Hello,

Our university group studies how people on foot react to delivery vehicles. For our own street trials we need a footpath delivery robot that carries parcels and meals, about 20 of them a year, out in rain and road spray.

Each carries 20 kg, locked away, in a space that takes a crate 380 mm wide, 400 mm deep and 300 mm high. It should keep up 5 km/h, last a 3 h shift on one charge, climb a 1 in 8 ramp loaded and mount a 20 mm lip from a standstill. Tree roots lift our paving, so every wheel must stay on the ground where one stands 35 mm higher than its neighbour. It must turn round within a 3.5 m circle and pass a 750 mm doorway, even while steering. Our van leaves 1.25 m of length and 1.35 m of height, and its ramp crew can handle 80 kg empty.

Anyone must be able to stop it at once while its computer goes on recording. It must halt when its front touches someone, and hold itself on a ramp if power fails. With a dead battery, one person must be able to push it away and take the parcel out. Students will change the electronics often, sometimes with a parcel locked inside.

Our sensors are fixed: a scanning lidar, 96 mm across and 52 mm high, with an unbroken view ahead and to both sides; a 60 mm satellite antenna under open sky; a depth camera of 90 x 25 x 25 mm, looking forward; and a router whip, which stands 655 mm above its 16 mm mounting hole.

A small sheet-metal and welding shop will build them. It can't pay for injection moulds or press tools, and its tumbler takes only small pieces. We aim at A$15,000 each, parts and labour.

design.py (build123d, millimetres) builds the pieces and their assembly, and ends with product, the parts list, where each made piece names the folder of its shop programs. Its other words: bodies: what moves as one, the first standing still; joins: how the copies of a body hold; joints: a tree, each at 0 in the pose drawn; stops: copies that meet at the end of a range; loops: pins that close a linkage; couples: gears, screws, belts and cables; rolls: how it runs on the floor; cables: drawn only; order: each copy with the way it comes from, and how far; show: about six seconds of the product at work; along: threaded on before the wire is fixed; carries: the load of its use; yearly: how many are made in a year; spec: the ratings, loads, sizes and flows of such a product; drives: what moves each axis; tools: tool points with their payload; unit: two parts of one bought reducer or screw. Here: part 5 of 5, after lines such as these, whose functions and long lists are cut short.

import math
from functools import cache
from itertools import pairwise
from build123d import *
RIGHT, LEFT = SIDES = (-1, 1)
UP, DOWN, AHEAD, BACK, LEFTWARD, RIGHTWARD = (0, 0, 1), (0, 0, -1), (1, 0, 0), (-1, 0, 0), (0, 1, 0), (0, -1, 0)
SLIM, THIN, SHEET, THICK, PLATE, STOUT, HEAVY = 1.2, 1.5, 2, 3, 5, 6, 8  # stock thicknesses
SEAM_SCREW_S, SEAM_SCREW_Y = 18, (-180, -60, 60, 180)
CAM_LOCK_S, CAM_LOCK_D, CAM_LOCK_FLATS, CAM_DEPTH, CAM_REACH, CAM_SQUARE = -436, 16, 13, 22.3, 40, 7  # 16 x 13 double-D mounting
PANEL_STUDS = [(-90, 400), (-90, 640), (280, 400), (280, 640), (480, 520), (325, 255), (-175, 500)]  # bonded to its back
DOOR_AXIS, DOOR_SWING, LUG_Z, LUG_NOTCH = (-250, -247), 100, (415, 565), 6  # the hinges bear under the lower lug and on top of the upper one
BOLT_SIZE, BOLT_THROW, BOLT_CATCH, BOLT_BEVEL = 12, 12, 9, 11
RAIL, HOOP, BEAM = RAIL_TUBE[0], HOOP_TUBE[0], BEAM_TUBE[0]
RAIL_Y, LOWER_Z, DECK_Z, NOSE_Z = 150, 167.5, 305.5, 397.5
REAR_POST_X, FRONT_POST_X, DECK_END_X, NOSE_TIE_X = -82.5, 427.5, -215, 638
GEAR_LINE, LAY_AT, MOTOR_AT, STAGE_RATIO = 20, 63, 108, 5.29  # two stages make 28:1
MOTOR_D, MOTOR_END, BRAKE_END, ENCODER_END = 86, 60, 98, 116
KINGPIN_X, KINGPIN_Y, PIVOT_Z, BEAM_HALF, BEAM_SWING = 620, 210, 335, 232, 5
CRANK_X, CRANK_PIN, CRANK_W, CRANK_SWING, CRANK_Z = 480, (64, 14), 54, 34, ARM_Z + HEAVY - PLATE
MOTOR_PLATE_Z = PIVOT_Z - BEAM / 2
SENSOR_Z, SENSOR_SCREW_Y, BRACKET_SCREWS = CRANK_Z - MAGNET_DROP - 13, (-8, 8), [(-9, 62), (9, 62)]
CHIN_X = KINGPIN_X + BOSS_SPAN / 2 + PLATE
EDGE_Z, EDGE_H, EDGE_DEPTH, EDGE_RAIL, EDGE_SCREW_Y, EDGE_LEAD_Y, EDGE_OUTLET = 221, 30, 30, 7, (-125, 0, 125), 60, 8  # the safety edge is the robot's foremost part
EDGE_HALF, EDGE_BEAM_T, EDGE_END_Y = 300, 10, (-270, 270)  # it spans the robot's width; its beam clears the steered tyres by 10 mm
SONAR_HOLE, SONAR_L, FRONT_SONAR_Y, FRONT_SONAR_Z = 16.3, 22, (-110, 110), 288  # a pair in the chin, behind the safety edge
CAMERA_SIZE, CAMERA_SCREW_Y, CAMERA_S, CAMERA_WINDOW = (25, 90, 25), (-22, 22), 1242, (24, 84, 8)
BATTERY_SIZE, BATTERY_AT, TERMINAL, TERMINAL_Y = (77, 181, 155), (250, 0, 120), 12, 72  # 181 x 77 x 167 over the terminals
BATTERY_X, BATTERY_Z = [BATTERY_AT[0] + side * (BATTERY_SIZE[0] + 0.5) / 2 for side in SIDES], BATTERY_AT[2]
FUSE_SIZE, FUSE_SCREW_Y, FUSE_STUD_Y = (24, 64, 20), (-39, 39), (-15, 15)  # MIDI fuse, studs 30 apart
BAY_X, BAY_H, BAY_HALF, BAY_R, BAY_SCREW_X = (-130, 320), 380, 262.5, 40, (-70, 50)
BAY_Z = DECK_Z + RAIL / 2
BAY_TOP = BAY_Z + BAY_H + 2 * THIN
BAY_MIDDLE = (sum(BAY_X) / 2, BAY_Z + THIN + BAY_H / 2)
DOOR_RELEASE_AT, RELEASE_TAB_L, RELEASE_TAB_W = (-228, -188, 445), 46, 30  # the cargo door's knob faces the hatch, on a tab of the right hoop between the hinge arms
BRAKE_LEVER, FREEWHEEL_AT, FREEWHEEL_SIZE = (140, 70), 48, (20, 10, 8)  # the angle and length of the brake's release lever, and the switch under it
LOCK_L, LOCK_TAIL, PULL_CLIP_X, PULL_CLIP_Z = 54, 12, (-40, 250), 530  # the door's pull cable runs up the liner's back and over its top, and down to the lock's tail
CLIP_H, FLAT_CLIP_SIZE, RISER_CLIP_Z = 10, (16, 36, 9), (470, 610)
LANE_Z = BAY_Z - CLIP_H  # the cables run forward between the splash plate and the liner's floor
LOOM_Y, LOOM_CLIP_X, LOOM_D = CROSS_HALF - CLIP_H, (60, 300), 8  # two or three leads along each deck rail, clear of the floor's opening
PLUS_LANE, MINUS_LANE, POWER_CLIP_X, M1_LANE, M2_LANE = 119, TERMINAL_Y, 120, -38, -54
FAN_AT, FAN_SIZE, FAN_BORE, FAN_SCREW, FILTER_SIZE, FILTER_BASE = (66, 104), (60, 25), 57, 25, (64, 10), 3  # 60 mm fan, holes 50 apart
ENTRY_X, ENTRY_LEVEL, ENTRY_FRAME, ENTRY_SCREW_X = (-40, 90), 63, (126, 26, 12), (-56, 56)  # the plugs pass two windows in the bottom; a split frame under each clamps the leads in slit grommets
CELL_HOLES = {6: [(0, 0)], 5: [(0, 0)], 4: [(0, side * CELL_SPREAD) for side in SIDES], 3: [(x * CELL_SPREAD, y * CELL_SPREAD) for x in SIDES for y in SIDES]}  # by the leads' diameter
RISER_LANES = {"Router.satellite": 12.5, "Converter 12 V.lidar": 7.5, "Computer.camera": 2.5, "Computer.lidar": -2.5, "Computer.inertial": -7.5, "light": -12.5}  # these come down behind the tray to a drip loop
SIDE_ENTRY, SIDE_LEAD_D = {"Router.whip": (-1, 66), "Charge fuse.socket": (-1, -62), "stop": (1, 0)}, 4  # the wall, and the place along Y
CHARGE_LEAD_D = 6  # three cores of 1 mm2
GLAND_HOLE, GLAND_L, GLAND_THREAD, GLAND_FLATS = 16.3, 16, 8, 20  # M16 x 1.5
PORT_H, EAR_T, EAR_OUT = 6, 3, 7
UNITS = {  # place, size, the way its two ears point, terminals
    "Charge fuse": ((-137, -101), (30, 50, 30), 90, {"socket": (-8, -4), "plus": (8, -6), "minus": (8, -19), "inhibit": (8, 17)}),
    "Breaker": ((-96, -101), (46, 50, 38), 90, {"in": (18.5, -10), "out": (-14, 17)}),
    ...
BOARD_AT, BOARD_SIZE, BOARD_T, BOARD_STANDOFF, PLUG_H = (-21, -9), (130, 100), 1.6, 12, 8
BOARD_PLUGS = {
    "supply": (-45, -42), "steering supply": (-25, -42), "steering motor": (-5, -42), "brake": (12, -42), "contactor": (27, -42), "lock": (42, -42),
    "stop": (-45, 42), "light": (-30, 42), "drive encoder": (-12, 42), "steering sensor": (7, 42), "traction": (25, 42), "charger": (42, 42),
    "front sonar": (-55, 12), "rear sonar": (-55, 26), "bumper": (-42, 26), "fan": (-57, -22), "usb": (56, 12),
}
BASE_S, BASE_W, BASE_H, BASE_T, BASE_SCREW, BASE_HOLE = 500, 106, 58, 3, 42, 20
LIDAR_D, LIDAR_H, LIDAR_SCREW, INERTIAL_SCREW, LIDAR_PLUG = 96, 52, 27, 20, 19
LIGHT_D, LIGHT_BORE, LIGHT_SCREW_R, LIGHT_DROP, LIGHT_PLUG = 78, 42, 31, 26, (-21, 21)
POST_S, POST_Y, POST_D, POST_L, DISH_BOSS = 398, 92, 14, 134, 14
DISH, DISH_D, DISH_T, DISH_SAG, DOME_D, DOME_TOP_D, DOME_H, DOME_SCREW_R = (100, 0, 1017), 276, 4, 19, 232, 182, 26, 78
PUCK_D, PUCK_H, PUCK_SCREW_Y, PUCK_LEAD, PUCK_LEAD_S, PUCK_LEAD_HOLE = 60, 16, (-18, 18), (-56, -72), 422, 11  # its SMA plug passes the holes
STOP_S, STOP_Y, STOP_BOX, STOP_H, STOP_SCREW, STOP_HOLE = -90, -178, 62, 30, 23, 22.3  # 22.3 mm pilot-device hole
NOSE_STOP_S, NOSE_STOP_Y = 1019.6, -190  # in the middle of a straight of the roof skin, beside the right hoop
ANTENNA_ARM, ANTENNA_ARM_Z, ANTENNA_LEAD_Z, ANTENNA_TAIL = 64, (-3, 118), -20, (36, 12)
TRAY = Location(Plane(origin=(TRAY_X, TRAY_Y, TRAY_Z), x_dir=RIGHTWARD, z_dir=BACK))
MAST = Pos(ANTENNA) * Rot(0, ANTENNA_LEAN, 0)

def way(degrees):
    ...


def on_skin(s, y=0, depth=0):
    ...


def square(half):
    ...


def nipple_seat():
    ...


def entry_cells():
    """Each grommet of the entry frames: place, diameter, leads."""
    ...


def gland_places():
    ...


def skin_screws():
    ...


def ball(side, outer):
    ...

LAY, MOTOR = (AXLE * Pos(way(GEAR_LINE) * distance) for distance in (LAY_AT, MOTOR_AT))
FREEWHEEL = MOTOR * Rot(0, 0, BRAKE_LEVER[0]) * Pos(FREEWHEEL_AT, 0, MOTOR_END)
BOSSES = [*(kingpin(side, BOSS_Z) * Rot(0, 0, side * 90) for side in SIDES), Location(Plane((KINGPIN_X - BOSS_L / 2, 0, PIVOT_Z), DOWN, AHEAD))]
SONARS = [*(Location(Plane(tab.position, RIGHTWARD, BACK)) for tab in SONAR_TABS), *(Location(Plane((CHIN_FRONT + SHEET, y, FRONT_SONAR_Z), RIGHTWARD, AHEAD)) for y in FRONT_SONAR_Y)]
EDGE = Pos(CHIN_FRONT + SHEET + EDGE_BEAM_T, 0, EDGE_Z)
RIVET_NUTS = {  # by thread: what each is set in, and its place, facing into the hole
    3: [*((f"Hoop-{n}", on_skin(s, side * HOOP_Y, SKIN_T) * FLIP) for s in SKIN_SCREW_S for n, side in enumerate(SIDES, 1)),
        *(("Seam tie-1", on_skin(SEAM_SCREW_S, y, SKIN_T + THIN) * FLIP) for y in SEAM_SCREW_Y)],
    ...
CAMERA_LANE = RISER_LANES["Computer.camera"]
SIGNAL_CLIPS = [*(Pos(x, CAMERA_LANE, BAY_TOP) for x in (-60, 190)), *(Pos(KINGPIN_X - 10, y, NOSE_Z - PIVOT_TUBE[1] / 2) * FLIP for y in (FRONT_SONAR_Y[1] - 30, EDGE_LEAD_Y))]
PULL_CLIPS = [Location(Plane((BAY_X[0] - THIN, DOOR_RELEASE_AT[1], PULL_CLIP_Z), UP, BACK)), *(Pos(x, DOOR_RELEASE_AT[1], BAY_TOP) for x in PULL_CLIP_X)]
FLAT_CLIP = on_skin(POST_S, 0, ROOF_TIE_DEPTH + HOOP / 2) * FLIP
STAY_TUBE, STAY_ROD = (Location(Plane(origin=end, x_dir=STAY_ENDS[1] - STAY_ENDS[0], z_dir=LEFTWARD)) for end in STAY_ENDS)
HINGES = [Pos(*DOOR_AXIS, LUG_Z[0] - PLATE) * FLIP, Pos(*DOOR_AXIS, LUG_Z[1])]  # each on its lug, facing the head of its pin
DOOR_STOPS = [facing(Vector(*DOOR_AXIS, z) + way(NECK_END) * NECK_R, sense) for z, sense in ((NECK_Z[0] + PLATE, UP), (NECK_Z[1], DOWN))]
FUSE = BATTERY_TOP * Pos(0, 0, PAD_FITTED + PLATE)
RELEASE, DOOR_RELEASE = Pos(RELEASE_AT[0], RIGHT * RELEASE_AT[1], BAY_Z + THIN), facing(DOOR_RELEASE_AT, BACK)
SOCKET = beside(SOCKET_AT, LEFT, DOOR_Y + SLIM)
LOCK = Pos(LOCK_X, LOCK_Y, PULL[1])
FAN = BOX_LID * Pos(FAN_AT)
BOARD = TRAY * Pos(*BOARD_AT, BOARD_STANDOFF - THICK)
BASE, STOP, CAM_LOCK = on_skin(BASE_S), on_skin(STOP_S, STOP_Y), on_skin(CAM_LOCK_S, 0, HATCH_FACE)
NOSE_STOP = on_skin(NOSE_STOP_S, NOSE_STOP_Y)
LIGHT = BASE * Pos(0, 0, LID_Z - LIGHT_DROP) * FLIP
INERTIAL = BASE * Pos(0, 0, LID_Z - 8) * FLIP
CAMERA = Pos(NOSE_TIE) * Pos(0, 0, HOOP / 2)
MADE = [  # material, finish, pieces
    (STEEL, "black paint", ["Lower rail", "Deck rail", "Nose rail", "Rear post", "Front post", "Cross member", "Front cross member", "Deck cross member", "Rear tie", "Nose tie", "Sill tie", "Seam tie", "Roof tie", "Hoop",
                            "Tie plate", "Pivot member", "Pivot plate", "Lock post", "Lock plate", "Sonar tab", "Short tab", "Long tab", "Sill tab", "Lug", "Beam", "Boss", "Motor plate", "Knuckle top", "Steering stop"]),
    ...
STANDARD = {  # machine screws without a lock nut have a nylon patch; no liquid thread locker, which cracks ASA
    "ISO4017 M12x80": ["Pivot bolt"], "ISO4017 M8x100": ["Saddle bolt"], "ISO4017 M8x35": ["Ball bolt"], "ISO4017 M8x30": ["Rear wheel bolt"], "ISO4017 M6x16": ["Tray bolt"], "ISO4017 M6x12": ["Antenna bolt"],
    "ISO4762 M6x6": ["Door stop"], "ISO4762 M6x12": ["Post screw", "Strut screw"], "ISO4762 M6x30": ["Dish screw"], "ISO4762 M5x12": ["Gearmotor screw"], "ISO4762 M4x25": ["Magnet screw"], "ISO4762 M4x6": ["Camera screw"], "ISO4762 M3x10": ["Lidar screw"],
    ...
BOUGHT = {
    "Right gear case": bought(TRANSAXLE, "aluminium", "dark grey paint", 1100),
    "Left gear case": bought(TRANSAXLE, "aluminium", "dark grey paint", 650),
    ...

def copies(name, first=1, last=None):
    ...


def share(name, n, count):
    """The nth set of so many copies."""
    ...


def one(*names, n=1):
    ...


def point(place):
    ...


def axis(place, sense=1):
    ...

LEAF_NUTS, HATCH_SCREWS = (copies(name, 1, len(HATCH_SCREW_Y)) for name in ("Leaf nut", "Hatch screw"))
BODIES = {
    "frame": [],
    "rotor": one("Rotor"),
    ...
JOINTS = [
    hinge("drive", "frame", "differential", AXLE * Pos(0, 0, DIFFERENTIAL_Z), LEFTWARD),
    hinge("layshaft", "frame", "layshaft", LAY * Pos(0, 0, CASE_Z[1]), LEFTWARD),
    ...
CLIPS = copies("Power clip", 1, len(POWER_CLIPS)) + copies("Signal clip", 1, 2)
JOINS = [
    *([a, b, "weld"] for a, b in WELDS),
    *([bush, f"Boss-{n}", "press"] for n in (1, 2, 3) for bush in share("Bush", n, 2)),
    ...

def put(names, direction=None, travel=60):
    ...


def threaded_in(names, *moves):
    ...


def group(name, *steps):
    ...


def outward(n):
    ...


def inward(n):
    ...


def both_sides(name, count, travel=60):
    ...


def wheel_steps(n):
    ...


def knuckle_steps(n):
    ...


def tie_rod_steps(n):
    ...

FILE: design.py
def hinge_steps(n):
    head = axis(HINGES[n - 1])
    return [
        group(f"hinge arm {n}", put(f"Hinge arm-{n}"), *(put(name, axis(DOOR_STOPS[n - 1])) for name in one("Door stop", "Stop sleeve", n=n))),
        group(f"hinge pin {n}", put(f"Hinge pin-{n}"), *(put(name, axis(HINGES[n - 1], -1)) for name in (f"Hinge spring-{n}", f"Thrust washer-{n}"))),
        put(f"Hinge washer-{n}", RIGHTWARD), threaded_in(f"@hinge arm {n}", Vector(head) * 6 + Vector(4, 0, 0), (16, 0, 0), (0, -130, 0)),
        put(f"@hinge pin {n}", head, 40), put(f"Lug nut-{n}", axis(HINGES[n - 1], -1), 30),
    ]


def shell_steps(n, name):
    extras = [put("Door seal-1", outward(n))] if n == 1 else []
    return [
        group(f"side {n}", put(f"{name} shell-1"), put(one(f"{name} rear arch", f"{name} front arch") + [f"Sill-{n}"], outward(n), 120), put(share("Trim screw", n, 13), inward(n), 120), put(f"Liner seal-{n}", inward(n), 120), *extras),
        put(f"@side {n}", outward(n), 150), put(share("Shell bush", n, 7), outward(n)), put(share("Shell screw", n, 7), outward(n)),
    ]


def entry_set(n):
    """An entry frame with its grommets."""
    own = [*copies("Battery lead grommet", 1, 2), *one("Twin grommet", "Quad grommet")] if n == 1 else copies("Drive lead grommet", 1, 2) + copies("Quad grommet", 2, 3)
    return [f"Entry frame-{n}", *own]


def gland_steps():
    glands = zip(("Gland-1", "Charge gland-1", "Gland-2"), copies("Gland nut", 1, 3), gland_places().values())
    return [put(name, axis(TRAY * place, sense), 20) for gland, lock_nut, place in glands for name, sense in ((gland, 1), (lock_nut, -1))]


def rivet_nut_steps():
    """One step for all of a size that go in from one side."""
    sides = {}
    for d, rows in RIVET_NUTS.items():
        for k, (_, place) in enumerate(rows, 1):
            sides.setdefault((d, *axis(place, -1)), []).append(f"Rivet nut M{d}-{k}")
    return [put(names, side, 40) for (_, *side), names in sides.items()]


SKIN_SCREW_STEPS = [put(f"Skin screw-{k}", axis(on_skin(s))) for k, (s, _) in enumerate(skin_screws(), 1)]
ORDER = [
    put("Lower rail-1"), put(one("Cross member", "Front cross member"), LEFTWARD), put("Lower rail-2", LEFTWARD),
    put(copies("Rear post", 1, 2) + copies("Front post", 1, 2) + copies("Sill tab", 1, 2), UP), put("Deck cross member-1", UP), put(copies("Deck rail", 1, 2), UP, 150),
    put(copies("Nose rail", 1, 2), UP), put("Lock post-1", UP), put("Lock plate-1", BACK),
    group("pivot", put("Pivot member-1"), put("Pivot plate-1", BACK), put("Pivot plate-2", AHEAD), put("Weld nut-1", BACK)), put(["Cross member-2", "@pivot"], UP, 120),
    put("Rear tie-1", DOWN, 160), put("Nose tie-1", UP), *both_sides("Tie plate", 2),
    put("Hoop-1", RIGHTWARD), put(one("Sill tie", "Seam tie", "Roof tie"), LEFTWARD, 500), put("Hoop-2", LEFTWARD), put(copies("Sonar tab", 1, 2), DOWN),
    *both_sides("Short tab", 4), *both_sides("Long tab", 2), put(copies("Hinge lug", 1, 2), RIGHTWARD), put([*copies("Lug", 1, 2), "Release tab-1"], LEFTWARD),
    *rivet_nut_steps(), put("Flat clip-1", axis(FLAT_CLIP)), put([*copies("Buffer", 1, 2), *copies("Signal clip", 3, 4)], DOWN),
    *(put(share("Loom clip", n, 2), inward(n)) for n in (1, 2)),
    put("Camera-1", UP), put(copies("Camera screw", 1, 2), DOWN, 120), put(copies("Sonar", 1, 2), BACK), put(copies("Sonar nut", 1, 2), AHEAD, 30),

    put(copies("Rail sleeve", 1, 4), UP, 40), put(["Axle pad-1", "Axle pad-3"], DOWN),
    put(one("Right gear case", "Left gear case", "Differential", "Layshaft", "Rotor", "Drive motor", "Brake", "Freewheel switch", "Drive encoder", "Right half shaft", "Left half shaft") + copies("Axle bearing", 1, 4) + copies("Axle seal", 1, 2), DOWN, 160),
    *(step for n in (1, 2) for step in (group(f"saddle {n}", put(f"Axle saddle-{n}"), put(f"Axle pad-{2 * n}", UP)), put(f"@saddle {n}", DOWN, 80))), put(copies("Saddle bolt", 1, 4), DOWN, 120),
    *(threaded_in(share("Saddle nut", n, 2), (0, 0, 25), Vector(outward(n)) * 100) for n in (1, 2)),

    group("front axle",
          put("Beam-1"), put(copies("Boss", 1, 2), UP), put("Boss-3", AHEAD), put("Motor plate-1", DOWN),
          put(["Bush-1", "Bush-3"], DOWN), put(["Bush-2", "Bush-4"], UP), put("Bush-5", BACK, 200), put("Bush-6", AHEAD), put("Pivot sleeve-1", AHEAD, 80),
          *(put(f"Grease nipple-{n}", axis(boss * nipple_seat())) for n, boss in enumerate(BOSSES, 1)),
          put(one("Gearmotor", "Gearmotor shaft"), UP, 80), put(copies("Gearmotor screw", 1, 4), DOWN), put("Crank key-1", BACK),
          group("linkage", put("Limiter hub-1"), put("Steering crank-1", UP), put("Limiter nut-1", UP), *tie_rod_steps(1), *tie_rod_steps(2)), put("@linkage", DOWN),
          put("Shaft washer-1", DOWN), put("Shaft screw-1", DOWN), group("magnet", put("Magnet arm-1"), put("Diametric magnet-1", DOWN)), put("@magnet", DOWN), put(copies("Magnet screw", 1, 2), DOWN),
          *knuckle_steps(1), *knuckle_steps(2),
          group("angle sensor", put("Sensor bracket-1"), put("Angle sensor-1", UP), put(copies("Sensor screw", 1, 2), DOWN)), put("@angle sensor", DOWN), put(copies("Bracket screw", 1, 2), DOWN, 80)),
    put("@front axle", DOWN, 400), put("Pivot bolt-1", AHEAD, 110),
    group("chin", put("Chin-1"), put(copies("Chin nut", 1, 2), DOWN), put(copies("Sonar", 3, 4), AHEAD), put(copies("Sonar nut", 3, 4), BACK),
          put("Edge beam-1", AHEAD), put(one("Edge rail", "Safety edge"), AHEAD), put(copies("Edge screw", 1, len(EDGE_SCREW_Y + EDGE_END_Y)), BACK)),
    put(copies("Chin strut", 1, 2), UP, 30), put(copies("Strut screw", 1, 2), UP), put("@chin", AHEAD), put(copies("Chin screw", 1, 2), AHEAD), put(copies("Strut screw", 3, 4), DOWN),
    *(step for n in (1, 2, 3, 4) for step in wheel_steps(n)),

    group("battery tray", put("Battery tray-1"), put(copies("Battery foam", 1, 4), UP), put(copies("Clamp rod", 1, 2), UP), put(copies("Clamp nut", 1, 2), DOWN), put(copies("Clamp nut", 3, 4), UP, 200)),
    put("@battery tray", DOWN, 220), put(copies("Tray bolt", 1, 4), DOWN),
    put("Static strap-1", RIGHTWARD, 150), put("Strap screw-1", RIGHTWARD, 150),
    put("Splash plate-1", UP), put(copies("Splash screw", 1, 4), UP), threaded_in(copies("Mudguard", 1, 2), (120, 0, 0), (0, 0, 100)), put(copies("Mudguard screw", 1, 4), UP),
    threaded_in(one("Release body", "Release knob"), (0, 0, 60), (0, 40, 0), (-200, 0, 0)), put("Release nut-1", DOWN),

    group("roof", put("Roof skin-1"), put("Roof grommet-1", axis(on_skin(PUCK_LEAD_S))), put(one("Stop switch", "Stop mushroom", n=2), axis(NOSE_STOP)), put("Stop nut-2", axis(NOSE_STOP, -1)), put("Sensor base-1", axis(BASE)), *(put(name, axis(on_skin(BASE_S + s), -1)) for name, (s, _) in zip(copies("Base screw", 1, 4), square(BASE_SCREW)))),
    put("@roof", UP, 600), *SKIN_SCREW_STEPS[: -len(SEAM_SCREW_Y)],
    group("sensor lid", put("Sensor lid-1"), put("Lidar gasket-1", axis(BASE)), put("Lidar-1", axis(BASE)), put(copies("Lidar screw", 1, 4), axis(BASE, -1), 80), put("Inertial unit-1", axis(BASE, -1), 80),
          put(copies("Inertial screw", 1, 2), axis(BASE, -1), 80), put("Light board-1", axis(BASE, -1)), put(copies("Light screw", 1, 4), axis(BASE, -1))),
    put("Lid gasket-1", axis(BASE)), put("@sensor lid", axis(BASE)), put(copies("Lid screw", 1, 4), axis(BASE), 80),
    *(put(copies(name, 1, 2), axis(on_skin(POST_S))) for name in ("Post gasket", "Sensor post")), put(copies("Post screw", 1, 2), axis(on_skin(POST_S), -1)),
    group("dome", put("Sensor dish-1"), put("Satellite antenna-1", UP), put(copies("Satellite screw", 1, 2), DOWN), put("Sensor dome-1", UP), put(copies("Dome screw", 1, 4), DOWN)),
    put("@dome", UP), *(put(copies(name, 1, 2), axis(on_skin(POST_S))) for name in ("Dish washer", "Dish screw")),

    *hinge_steps(1), *hinge_steps(2),
    group("cargo bay", put("Cargo liner-1"), put(copies("Tray mount", 1, 4), BACK), put(copies("Mount screw", 1, 4), AHEAD), put(CLIPS[:-2], DOWN), put(CLIPS[-2:], UP),
          put([*copies("Flat clip", 2, 3), "Sheath clip-1"], BACK), put(copies("Sheath clip", 2, 3), UP)),
    threaded_in("@cargo bay", (0, 0, 16), (0, 600, 0)), put(copies("Liner screw", 1, 4), UP), put(one("Lock", "Lock bolt"), AHEAD), put(copies("Lock screw", 1, 2), BACK),
    put(one("Door release body", "Door release knob"), BACK), put("Release nut-2", AHEAD, 40),

    group("antenna", put(one("Antenna base", "Whip")), put("Antenna arm-1", axis(MAST, -1)), put("Antenna nut-1", axis(MAST, -1)), put("Antenna arm-2", axis(MAST), 560)),
    put("@antenna", LEFTWARD), threaded_in(copies("Antenna bolt", 1, 2), Vector(axis(MAST)) * 14, (0, 60, 0)), threaded_in(copies("Lug nut", 3, 4), Vector(axis(MAST)) * -6, (0, 60, 0)),
    *shell_steps(2, "Left"),
    group("left panel", put("Left panel-1"), put(copies("Panel stud", 1, len(PANEL_STUDS)), RIGHTWARD), put(copies("Panel spacer", 1, len(PANEL_STUDS)), RIGHTWARD),
          put("Charge socket-1", LEFTWARD), put("Socket nut-1", RIGHTWARD)),
    put("@left panel", LEFTWARD), *(put(copies(name, 1, len(PANEL_STUDS)), RIGHTWARD, 600) for name in ("Panel washer", "Panel nut")),
    *shell_steps(1, "Right"),

    threaded_in("Battery-2", (BATTERY_X[0] - BATTERY_X[1], 0, 0), (0, 0, 240), (0, -450, 0)), threaded_in("Battery-1", (0, 0, 240), (0, -450, 0)),
    group("battery clamp", put("Battery clamp-1"), put("Battery pad-1", DOWN), put("Battery fuse-1", UP), put(copies("Fuse screw", 1, 2), UP)),
    threaded_in("@battery clamp", (0, 0, 90), (0, -450, 0)), put(copies("Clamp nut", 5, 6), UP, 100),
    group("floor lid", put("Floor lid-1"), put("Floor gasket-1", DOWN)), threaded_in("@floor lid", (0, 0, 40), (0, -500, 0)), put(copies("Floor screw", 1, 4), UP),

    group("door", put("Door frame-1"), put(copies("Keeper stud", 1, 2) + copies("Door stud", 1, 4), RIGHTWARD), put("Door-1", RIGHTWARD), put("Keeper-1", LEFTWARD),
          put(copies("Keeper nut", 1, 2), LEFTWARD), put("Magnet-1", AHEAD), put("Door pull-1", RIGHTWARD), put(copies("Pull screw", 1, 2), LEFTWARD, 80)),
    {**put("@door", RIGHTWARD, 100), "aside": {"Lock bolt-1": [BOLT_THROW, 0, 0]}}, put(copies("Door nut", 1, 4), LEFTWARD, 100),

    group("electronics", put("Electronics tray-1"), put("Box wall-1", BACK), put(copies("Standoff", 1, 4), AHEAD), put(one(*UNITS, "Control board"), BACK, 100),
          put(copies("Unit screw", 1, 2 * len(UNITS)) + copies("Board screw", 1, 4), BACK, 100),
          *(put(entry_set(n), DOWN) for n in (1, 2)), put(copies("Entry screw", 1, 4), UP), *gland_steps()),
    put("@electronics", BACK, 250), put(copies("Pillar", 1, 4), BACK, 200),
    group("box lid", put("Box lid-1"), put(one("Box gasket", "Fan"), AHEAD), put(one("Switch grommet", "Air filter"), BACK), put(copies("Fan screw", 1, 4), BACK), put(copies("Fan nut", 1, 4), AHEAD)),
    put("@box lid", BACK, 150), put(copies("Box screw", 1, 4), BACK, 100),
    group("hinge", put(one("Fixed leaf", "Moving leaf")), put(LEAF_NUTS, axis(on_skin(0)))),
    threaded_in("@hinge", Plane(on_skin(0)).x_dir * -30, Plane(on_skin(0)).z_dir * 60), *SKIN_SCREW_STEPS[-len(SEAM_SCREW_Y) :],

    group("stay", put(one("Stay tube", "Stay rod")), put("Stay bracket-1", RIGHTWARD), put("Stay pin-2", RIGHTWARD)),
    threaded_in("@stay", (0, -10, 0), (-150, 0, 0)), threaded_in("Stay pin-1", (0, -25, 0), (-100, 0, 0)),
    group("stop button", put("Stop housing-1"), put(one("Stop switch", "Stop mushroom"), axis(STOP)), put("Stop nut-1", axis(STOP, -1))),
    group("hatch", put("Hatch-1"), put("@stop button", axis(STOP)), *(put(name, axis(on_skin(STOP_S + s), -1)) for name, (s, _) in zip(copies("Stop screw", 1, 4), square(STOP_SCREW))),
          put(one("Cam lock", "Cam lock barrel"), axis(CAM_LOCK)), *(put(name, axis(CAM_LOCK, -1)) for name in one("Cam lock nut", "Cam", "Cam washer", "Cam screw"))),
    threaded_in("@hatch", Plane(CAM_LOCK).x_dir * (CAM_REACH - 22), Plane(CAM_LOCK).z_dir * 150), put(HATCH_SCREWS, axis(on_skin(0))),
]


# ---------------------------------------------------------------- Cables

RED, BLACK, GREY, BLUE = "#c0281e plastic", "black rubber", "grey plastic", "#2a58a8 plastic"


def lead(d, finish, *corners, radius=4):
    """A cable through its corners, rounded to a radius of so many diameters; a corner is a point on the frame, or (body, point)."""
    rows = [(row[0], Vector(row[1])) if isinstance(row, tuple) and isinstance(row[0], str) else ("frame", Vector(row)) for row in corners]
    runs = [b[1] - a[1] for a, b in pairwise(rows)]
    through = [[rows[0][0], point(rows[0][1]), point(runs[0].normalized())]]
    for k, (before, after) in enumerate(pairwise(runs)):
        body, at = rows[k + 1]
        room = min(before.length * (0.95 if k == 0 else 0.48), after.length * (0.95 if k == len(runs) - 2 else 0.48))
        reach = min(max(radius * d * math.tan(math.radians(before.get_angle(after) / 2)), 2 * d), room)
        through += [[body, point(at + run.normalized() * reach * sense), point(run.normalized())] for run, sense in ((before, -1), (after, 1))]
    return {"d": d, "finish": finish, "through": [*through, [rows[-1][0], point(rows[-1][1]), point(runs[-1].normalized())]]}


def riser(terminal, level):
    """From a terminal on the tray straight out to a level; a terminal is "unit.name", or the name of a plug of the control board."""
    if terminal in BOARD_PLUGS:
        at, height = Vector(BOARD_AT) + Vector(BOARD_PLUGS[terminal]), BOARD_STANDOFF - THICK + BOARD_T + PLUG_H
    else:
        place, size, _, ports = UNITS[terminal.split(".")[0]]
        at, height = Vector(place) + Vector(ports[terminal.split(".")[1]]), size[2] + PORT_H
    return [(TRAY * Pos(at.X, at.Y, z)).position for z in (height, level)]


def jumper(d, finish, start, end, level):
    return lead(d, finish, *riser(start, level), *riser(end, level)[::-1])


def entry(terminal):
    """Where a lead passes the outside of the box's wall, facing outward."""
    holes = {name: place * Pos(hole) for place, d, names in entry_cells() for name, hole in zip(names, CELL_HOLES[d])}
    return TRAY * (holes | gland_places())[terminal]


def way_out(terminal, reach, inset=12):
    """From a terminal through its grommet or gland, to a corner that lies so far outside the wall."""
    level, *detour = WAYS_OUT[terminal]
    foot, top = riser(terminal, level)
    inside, outside = ((entry(terminal) * Pos(0, 0, z)).position for z in (-inset - GLAND_THREAD * (terminal in SIDE_ENTRY), reach))
    in_line = (top - inside).cross(outside - inside).length < 1
    return [foot, top, *((TRAY * Pos(x, y, level)).position for x, y in detour), *[inside] * (not in_line), outside]


def under_floor(d, finish, start, *corners):
    """Down out of the box, and forward over the splash plate."""
    return lead(d, finish, *way_out(start, LANE_DROP), (-60, entry(start).position.Y, LANE_Z), *corners)


def along_rail(d, finish, start, side, angle, *corners):
    """Through the clips on a deck rail, at its own angle about their middle."""
    aside = way(angle) * (LOOM_D - d) / 2
    return under_floor(d, finish, start, *((x, side * LOOM_Y + aside.X, DECK_Z + aside.Y - sag) for x, sag in ((0, 8), (LOOM_CLIP_X[0] - 25, 0), (LOOM_CLIP_X[1] + 30, 0))), *corners)


def to_chin(start, angle, clip, z, *corners):
    """Along the left rail, through a clip over the beam, and down in front of it."""
    lane = in_clip(clip)
    return along_rail(3, GREY, start, LEFT, angle, (385, lane.Y + 30, DECK_Z), *((x, lane.Y, lane.Z) for x in (405, CHIN_X - 6)), (CHIN_X - 6, lane.Y, z), *corners)


def upward(d, finish, start, z, *corners):
    """Down out of the box, round a drip loop, and up through the clips behind the tray."""
    *inside, low = way_out(start, DRIP_DROP)
    x, lane = BAY_X[0] - THIN - FLAT_CLIP_SIZE[2] / 2, RISER_LANES[start]
    return lead(d, finish, *inside, low, (x, low.Y, low.Z), (x, low.Y, low.Z + 40), (x, lane, RISER_CLIP_Z[0] - 20), (x, lane, z), *corners)


def sideways(d, finish, start, reach, *corners):
    return lead(d, finish, *way_out(start, GLAND_L + reach, 3 * d), *corners)


def stop_loop():
    """The stop button's lead lies in a loop between the box's lid and the hatch, clear of the door's hinge arms; it pays out as the hatch opens, and keeps some slack at 90 degrees."""
    *inside, outside = way_out("stop", GLAND_L + STOP_LOOP_OUT)
    behind, switch = ((STOP * Pos(0, 0, z)).position for z in (-STOP_LOOP_BEHIND, STOP_H - 38))
    bight = [(behind.X, outside.Y, outside.Z), (behind.X, STOP_LOOP_Y, outside.Z), (behind.X, STOP_LOOP_Y, behind.Z)]
    return lead(SIDE_LEAD_D, RED, *inside, outside, *bight, ("hatch", behind), ("hatch", switch), radius=7)


def to_roof(d, finish, start, lane, *corners, depth=45):
    return upward(d, finish, start, 700, *(on_skin(s, lane, depth).position for s in (240, 330)), *corners)


def to_head(d, finish, start, lane, *corners):
    """Through the flat clip under the roof tie, and on into the sensor base."""
    return to_roof(d, finish, start, lane, *((FLAT_CLIP * Pos(x, -lane, FLAT_CLIP_SIZE[2] / 2)).position for x in (-20, 20)), *corners)


def sonar_lead(k, back, reach):
    """To the side of a sensor that faces the robot's middle."""
    at = (SONARS[k] * Pos(0, 0, back - SONAR_L)).position
    return [at - Vector(0, math.copysign(y, at.Y), 0) for y in (reach, 6.5)]


def in_clip(place, along=0):
    return (place * Pos(along, 0, CLIP_H)).position


def in_base(x, y, z):
    return (BASE * Pos(x, y, z)).position


def drop(x, y, z):
    return [(x, y, LANE_Z), (x, y, z)]


MOTOR_X, _, MOTOR_Z = MOTOR.position
TERMINAL_Z = BATTERY_Z + BATTERY_SIZE[2] + TERMINAL - 4
LEVER = MOTOR * Rot(0, 0, BRAKE_LEVER[0]) * Pos(BRAKE_LEVER[1], 0, 0)
LANE_DROP, DRIP_DROP = 34, 26  # how far the leads hang under the box
STOP_LOOP_OUT, STOP_LOOP_BEHIND, STOP_LOOP_Y = 25, 29, -90  # the stop lead's loop: beyond its gland, behind the hatch's face, and its inner end
WAYS_OUT = {  # the level at which each lead crosses the box, and its corners round the main switch
    "Breaker.in": [ENTRY_LEVEL], "Fuse box.minus": [ENTRY_LEVEL], "Traction driver.M1": [59], "Traction driver.M2": [57],
    "Router.satellite": [69, (-66, -92)], "front sonar": [66, (-61, -96)], "Converter 12 V.lidar": [74, (-58, -100)], "bumper": [76, (-56, -104)],
    "Computer.camera": [76, (-16, -100)], "steering motor": [64], "Computer.lidar": [71], "Computer.inertial": [77], "light": [52],
    "rear sonar": [66], "brake": [75], "drive encoder": [72], "lock": [78], "steering sensor": [73], "Router.whip": [71], "Charge fuse.socket": [63], "stop": [55],
}

# Supply rails
#   24 V, 40 A: two 12.8 V 24 Ah LiFePO4 batteries in series (25.6 V) through a 50 A fuse, then the breaker and the main switch to the fuse box; its negative bus is the return (6 mm2).
#     The control board reads this rail and acts before a battery's BMS opens: it parks the robot at 23 V, and when braking lifts a full pack to 28.8 V it drops contactor and brake.
#   24 V switched: a 30 A fuse and one pole of the contactor feed the traction driver (4 mm2), a 5 A fuse and the other pole the steering bridge on the control board.
#   The charger (LiFePO4: 8 A to 28.4 V, then off) comes in (1 mm2) through a 10 A fuse on the batteries' side of the main switch, so the robot charges switched off. Converters and control board have 5 A each.
#   19 V, 4 A: converter to the computer.   12 V, 3 A: converter to router and lidar.   5 V, 0.5 A: regulator on the control board; camera and inertial unit by USB.
# Loads and inputs
#   Drive motor, 18 A rated and 36 A peak: traction driver M1 and M2; the control board gives it speed and direction, 5 km/h ahead and 2 km/h in reverse.
#   Brake 0.5 A, contactor coil 0.17 A, lock 0.33 A, status light 0.04 A: one low-side switch each on the control board.
#   Fan, 0.08 A: straight from the control board's 24 V, for as long as the main switch is on.
#   Steering gearmotor, 1.5 A rated and 3 A peak: H-bridge on the control board.   Drive encoder, angle sensor and two pairs of sonars: 5 V inputs of the control board.
#   Stop buttons: normally closed and in series, in the plus lead of contactor coil and brake; the nose's is on two more cores of the lock's lead.
#     Pressed, either cuts both drives and drops the brake; the computer stays on.
#   Interlocks: the charger's plug (inhibit pin), a door that isn't shut and bolted (reed switch and bolt contact in series), or a brake that is released by hand
#     (freewheel switch, on two more cores of the brake's lead) holds contactor and brake coil off, whatever the program does.
#   Safety edge: normally closed, on its own lead. Touched or cut off, it drops contactor and brake while the direction is ahead, so the robot can only back away.
#     It gives 15 mm, the stopping distance from 0.2 m/s, to which the sonars and the depth camera slow the robot within 0.5 m of an obstacle.
#   The control board drops the contactor too when the computer's heartbeat stops.   Whip and satellite antenna: 50 ohm leads to the router.
# Battery, traction and steering supply leads are single cores; each of the others is one sheath round all its cores
CABLES = [
    *(lead(6, BLACK, (x, TERMINAL / 2 - TERMINAL_Y, TERMINAL_Z), (x, stud, FUSE.position.Z + FUSE_SIZE[2] / 2), (FUSE * Pos(side * FUSE_SIZE[0] / 2, stud, FUSE_SIZE[2] / 2)).position)
      for side, x, stud in zip(SIDES, BATTERY_X, FUSE_STUD_Y)),

    under_floor(6, RED, "Breaker.in", *((x, PLUS_LANE, LANE_Z) for x in (90, 220)), *((BATTERY_X[1], y, TERMINAL_Z) for y in (PLUS_LANE, TERMINAL_Y + TERMINAL / 2))),
    under_floor(6, BLACK, "Fuse box.minus", *((x, MINUS_LANE, LANE_Z) for x in (90, 145)), *((BATTERY_X[0] - x, MINUS_LANE, TERMINAL_Z) for x in (28, TERMINAL / 2))),
    jumper(6, RED, "Breaker.out", "Main switch.in", 72),
    jumper(6, RED, "Main switch.out", "Fuse box.plus", 62),
    jumper(5, RED, "Fuse box.drive", "Contactor.in", 78),
    jumper(5, RED, "Contactor.out", "Traction driver.plus", 75),
    jumper(5, BLACK, "Fuse box.return", "Traction driver.minus", 75),
    sideways(CHARGE_LEAD_D, BLACK, "Charge fuse.socket", 16, *((SOCKET * Pos(0, 0, z)).position for z in (-46, -30))),
    jumper(3, RED, "Charge fuse.plus", "Breaker.out", 76),
    jumper(3, BLACK, "Charge fuse.minus", "Fuse box.charge", 79),
    jumper(3, GREY, "Charge fuse.inhibit", "charger", 62),
    jumper(4, BLACK, "Fuse box.19 V", "Converter 19 V.in", 80),
    jumper(4, BLACK, "Fuse box.12 V", "Converter 12 V.in", 52),
    jumper(4, BLACK, "Fuse box.board", "supply", 57),
    jumper(3, RED, "Fuse box.steering", "Contactor.steering in", 71),
    jumper(3, RED, "Contactor.steering out", "steering supply", 80),
    jumper(3, GREY, "Contactor.coil", "contactor", 66),
    jumper(3, GREY, "Traction driver.signal", "traction", 72),
    jumper(4, BLACK, "Converter 19 V.out", "Computer.power", 64),
    jumper(4, BLACK, "Converter 12 V.out", "Router.power", 55),
    jumper(4, BLUE, "Computer.network", "Router.network", 77),
    lead(3, BLACK, *riser("fan", 78), *((FAN * Pos(x - FAN_SIZE[0] / 2, 15, -7)).position for x in (-90, 0))),  # long enough to lay the lid aside
    lead(4, GREY, *riser("Computer.board", 68), *((BOARD * Pos(BOARD_PLUGS["usb"]) * Pos(x, 0, z)).position for x, z in ((31, 59), (31, 7), (7, 7)))),
    under_floor(5, RED, "Traction driver.M1", (-10, M1_LANE, LANE_Z), *drop(MOTOR_X, M1_LANE, MOTOR_Z + MOTOR_D / 2 + 12)),
    under_floor(5, BLACK, "Traction driver.M2", (10, M2_LANE, LANE_Z), *drop(MOTOR_X, M2_LANE, MOTOR_Z + MOTOR_D / 2 + 12)),
    under_floor(3, GREY, "brake", *drop(MOTOR_X, 12 - BRAKE_END, MOTOR_Z + 46)),
    lead(2, GREY, *((FREEWHEEL * Pos(0, -y, 4)).position for y in (5, 14)), *((MOTOR * Pos(-x, 43, BRAKE_END - 12)).position for x in (18, 6))),
    under_floor(3, GREY, "drive encoder", *drop(MOTOR_X, -9 - BRAKE_END, MOTOR_Z + 31)),
    along_rail(3, GREY, "lock", RIGHT, 90, (370, -LOOM_Y, DECK_Z), (370, -LOOM_Y, 400), *((LOCK * Pos(44, 0, z)).position for z in (-70, -21))),
    along_rail(3, GREY, "steering sensor", RIGHT, 270, (385, -40, LANE_Z - 10), ("beam", (430, 0, SENSOR_Z + 5)), ("beam", (CRANK_X - 19, 0, SENSOR_Z + 5))),
    along_rail(4, BLACK, "steering motor", LEFT, 90, (365, 60, 340), (365, 20, 430), ("beam", (400, 0, MOTOR_PLATE_Z + 148)), ("beam", (CRANK_X - 31, 0, MOTOR_PLATE_Z + 148))),
    to_chin("front sonar", 320, SIGNAL_CLIPS[2], 310, *sonar_lead(3, 7, 35)),
    to_chin("bumper", 220, SIGNAL_CLIPS[3], EDGE_Z, (EDGE * Pos(-EDGE_BEAM_T - EDGE_RAIL, EDGE_LEAD_Y)).position),
    under_floor(3, GREY, "rear sonar", *drop(0, entry("rear sonar").position.Y, 215), (REAR_POST_X - RAIL, -45, LOWER_Z + RAIL), *sonar_lead(0, 7, 30)),
    *(lead(3, GREY, sonar_lead(k, 3, 0)[1], sonar_lead(k + 1, 3, 0)[1]) for k in (0, 2)),
    upward(4, GREY, "Computer.camera", BAY_TOP + CLIP_H, (380, CAMERA_LANE, BAY_TOP + CLIP_H), *((CAMERA * Pos(x, -36, CAMERA_SIZE[2] / 2)).position for x in (-80, -CAMERA_SIZE[0]))),
    to_head(3, BLUE, "Computer.lidar", 4, in_base(4, -1, -50), in_base(4, -1, 6), in_base(LIDAR_PLUG, -2, 36), in_base(LIDAR_PLUG, -2, BASE_H - 6)),
    to_head(3, BLACK, "Converter 12 V.lidar", 12, in_base(4, 3, -50), in_base(4, 3, 6), in_base(LIDAR_PLUG, 2, 36), in_base(LIDAR_PLUG, 2, BASE_H - 6)),
    to_head(3, GREY, "Computer.inertial", -4, in_base(-2, -2, -44), (INERTIAL * Pos(0, 0, 14)).position),
    to_head(3, BLACK, "light", -12, in_base(-6, 3, -38), in_base(-6, 3, 4), (LIGHT * Pos(*LIGHT_PLUG, BOARD_T + PLUG_H)).position),
    to_roof(3, BLACK, "Router.satellite", PUCK_LEAD[1], *(on_skin(PUCK_LEAD_S, PUCK_LEAD[1], depth).position for depth in (45, -20)),
            *((Pos(DISH) * Pos(*PUCK_LEAD, z)).position for z in (-50, 4)), (Pos(DISH) * Pos(Vector(PUCK_LEAD).normalized() * PUCK_D / 2) * Pos(0, 0, -8)).position, depth=55),
    sideways(SIDE_LEAD_D, BLACK, "Router.whip", 11, *((MAST * Pos(x, 0, ANTENNA_LEAD_Z)).position for x in (85, 4.5))),  # right-angle plug
    stop_loop(),
    lead(3, RED, *((LOCK * Pos(x, 0, -18.5)).position for x in (49, 75)), (470, NOSE_STOP_Y - 10, 475), *((NOSE_STOP * Pos(0, 0, z)).position for z in (-65, -38))),  # from the lock's plug to the nose's stop button
    # The brake's release: pulled and twisted, the knob lets the robot be pushed
    lead(5, BLACK, *((RELEASE * Pos(0, 0, z)).position for z in (-30, -85)), (-115, -122, 215), *((LEVER * Pos(0, 0, z)).position for z in (BRAKE_END + 24, BRAKE_END - 2.5))),
    lead(1.5, "steel", *((LEVER * Pos(0, 0, z)).position for z in (BRAKE_END - 5.5, MOTOR_END + 12.5))),
    # The cargo door's release: behind the locked hatch, the knob draws and holds the bolt when battery, fuse or lock motor is dead; the bolt contact then inhibits the drive
    lead(5, BLACK, (DOOR_RELEASE * Pos(0, 0, -30)).position, *(in_clip(PULL_CLIPS[0], z - PULL_CLIP_Z) for z in (DOOR_RELEASE_AT[2], BAY_TOP + CLIP_H)), in_clip(PULL_CLIPS[2], 70),
         *((LOCK * Pos(LOCK_L + LOCK_TAIL + x, 0, z)).position for x, z in ((55, 110), (55, 0), (0, 0))), radius=8),
]

product = {
    "name": "Footpath delivery robot",
    "yearly": 20,
    "pieces": {
        **{name: {"folder": name.lower().replace(" ", "_"), "material": material, "finish": finish} for material, finish, names in MADE for name in names},
        **{name: {"bought": size} for size, names in STANDARD.items() for name in names},
        **BOUGHT,
    },
    "bodies": BODIES,
    "joins": JOINS,
    "joints": JOINTS,
    "loops": [
        *({"between": [f"{name} tie rod", f"{name} knuckle"], "at": point(ball(side, 1)), "axis": list(UP)} for name, side in (("right", RIGHT), ("left", LEFT))),
        {"between": ["stay rod", "hatch"], "at": point(STAY_ROD), "axis": list(LEFTWARD)},
    ],
    "couples": [
        {"follows": "layshaft", "drive": "drive", "ratio": -STAGE_RATIO, "between": ["Layshaft-1", "Differential-1"], "unit": True},
        {"follows": "rotor", "drive": "layshaft", "ratio": -STAGE_RATIO, "between": ["Rotor-1", "Layshaft-1"], "unit": True},
        {"follows": "left rear wheel", "drive": "right rear wheel", "ratio": -1, "between": ["Left half shaft-1", "Right half shaft-1"], "unit": True},
    ],
    "stops": [
        {"joint": "beam swing", "at": -BEAM_SWING, "between": ["Beam-1", "Buffer-1"]},
        {"joint": "beam swing", "at": BEAM_SWING, "between": ["Beam-1", "Buffer-2"]},
        {"joint": "door", "at": 0, "between": ["Door frame-1", "Door seal-1"]},
        {"joint": "door", "at": DOOR_SWING, "between": ["Stop sleeve-1", "Hinge lug-1"]},
        {"joint": "hatch", "at": 0, "between": ["Hatch-1", "Sill tie-1"]},
        {"joint": "hatch", "at": 90, "between": ["Moving leaf-1", "Fixed leaf-1"]},
    ],
    "drives": [
        {"joint": "drive", "by": ["Drive motor-1", "Rotor-1"], "rated": 26.9, "peak": 53.8, "speed": 643, "brake": True},
        {"joint": "steer", "by": ["Gearmotor-1", "Gearmotor shaft-1"], "rated": 12, "peak": 25, "speed": 60},  # the steering stops lie just beyond the controller's range
        {"joint": "bolt", "by": ["Lock-1", "Lock bolt-1"], "rated": 30, "peak": 45, "speed": 25},
    ],
    "rolls": {"along": list(AHEAD), "wheels": [["drive", "Tyre-1"], ["drive", "Tyre-2"], ["right front wheel", "Tyre-3"], ["left front wheel", "Tyre-4"]], "driven_by": "drive"},
    "tools": [{"on": "Cargo liner-1", "at": [BAY_MIDDLE[0], 0, BAY_Z + THIN], "payload_kg": 20}],
    "carries": [{"on": ["Cargo liner-1"], "newtons": 200}],
    "cables": CABLES,
    "order": ORDER,
    "show": [
        {"move": {"drive": 360}, "seconds": 1.5},
        {"move": {"steer": CRANK_SWING}, "seconds": 0.7},
        {"move": {"steer": -CRANK_SWING}, "seconds": 1},
        {"move": {"steer": 0}, "seconds": 0.5},
        {"light": True, "move": {"bolt": BOLT_THROW, "cam": 90}, "seconds": 0.4},
        {"move": {"door": DOOR_SWING, "hatch": 80}, "seconds": 1.5},
        {"move": {"door": 0, "hatch": 0}, "seconds": 1.2},
        {"move": {"bolt": 0, "cam": 0}, "seconds": 0.3},
    ],
    "spec": {"size": [1130, 600, 1185], "grams": 69000, "volts": 24, "watts": 450, "run_hours": 3},
}
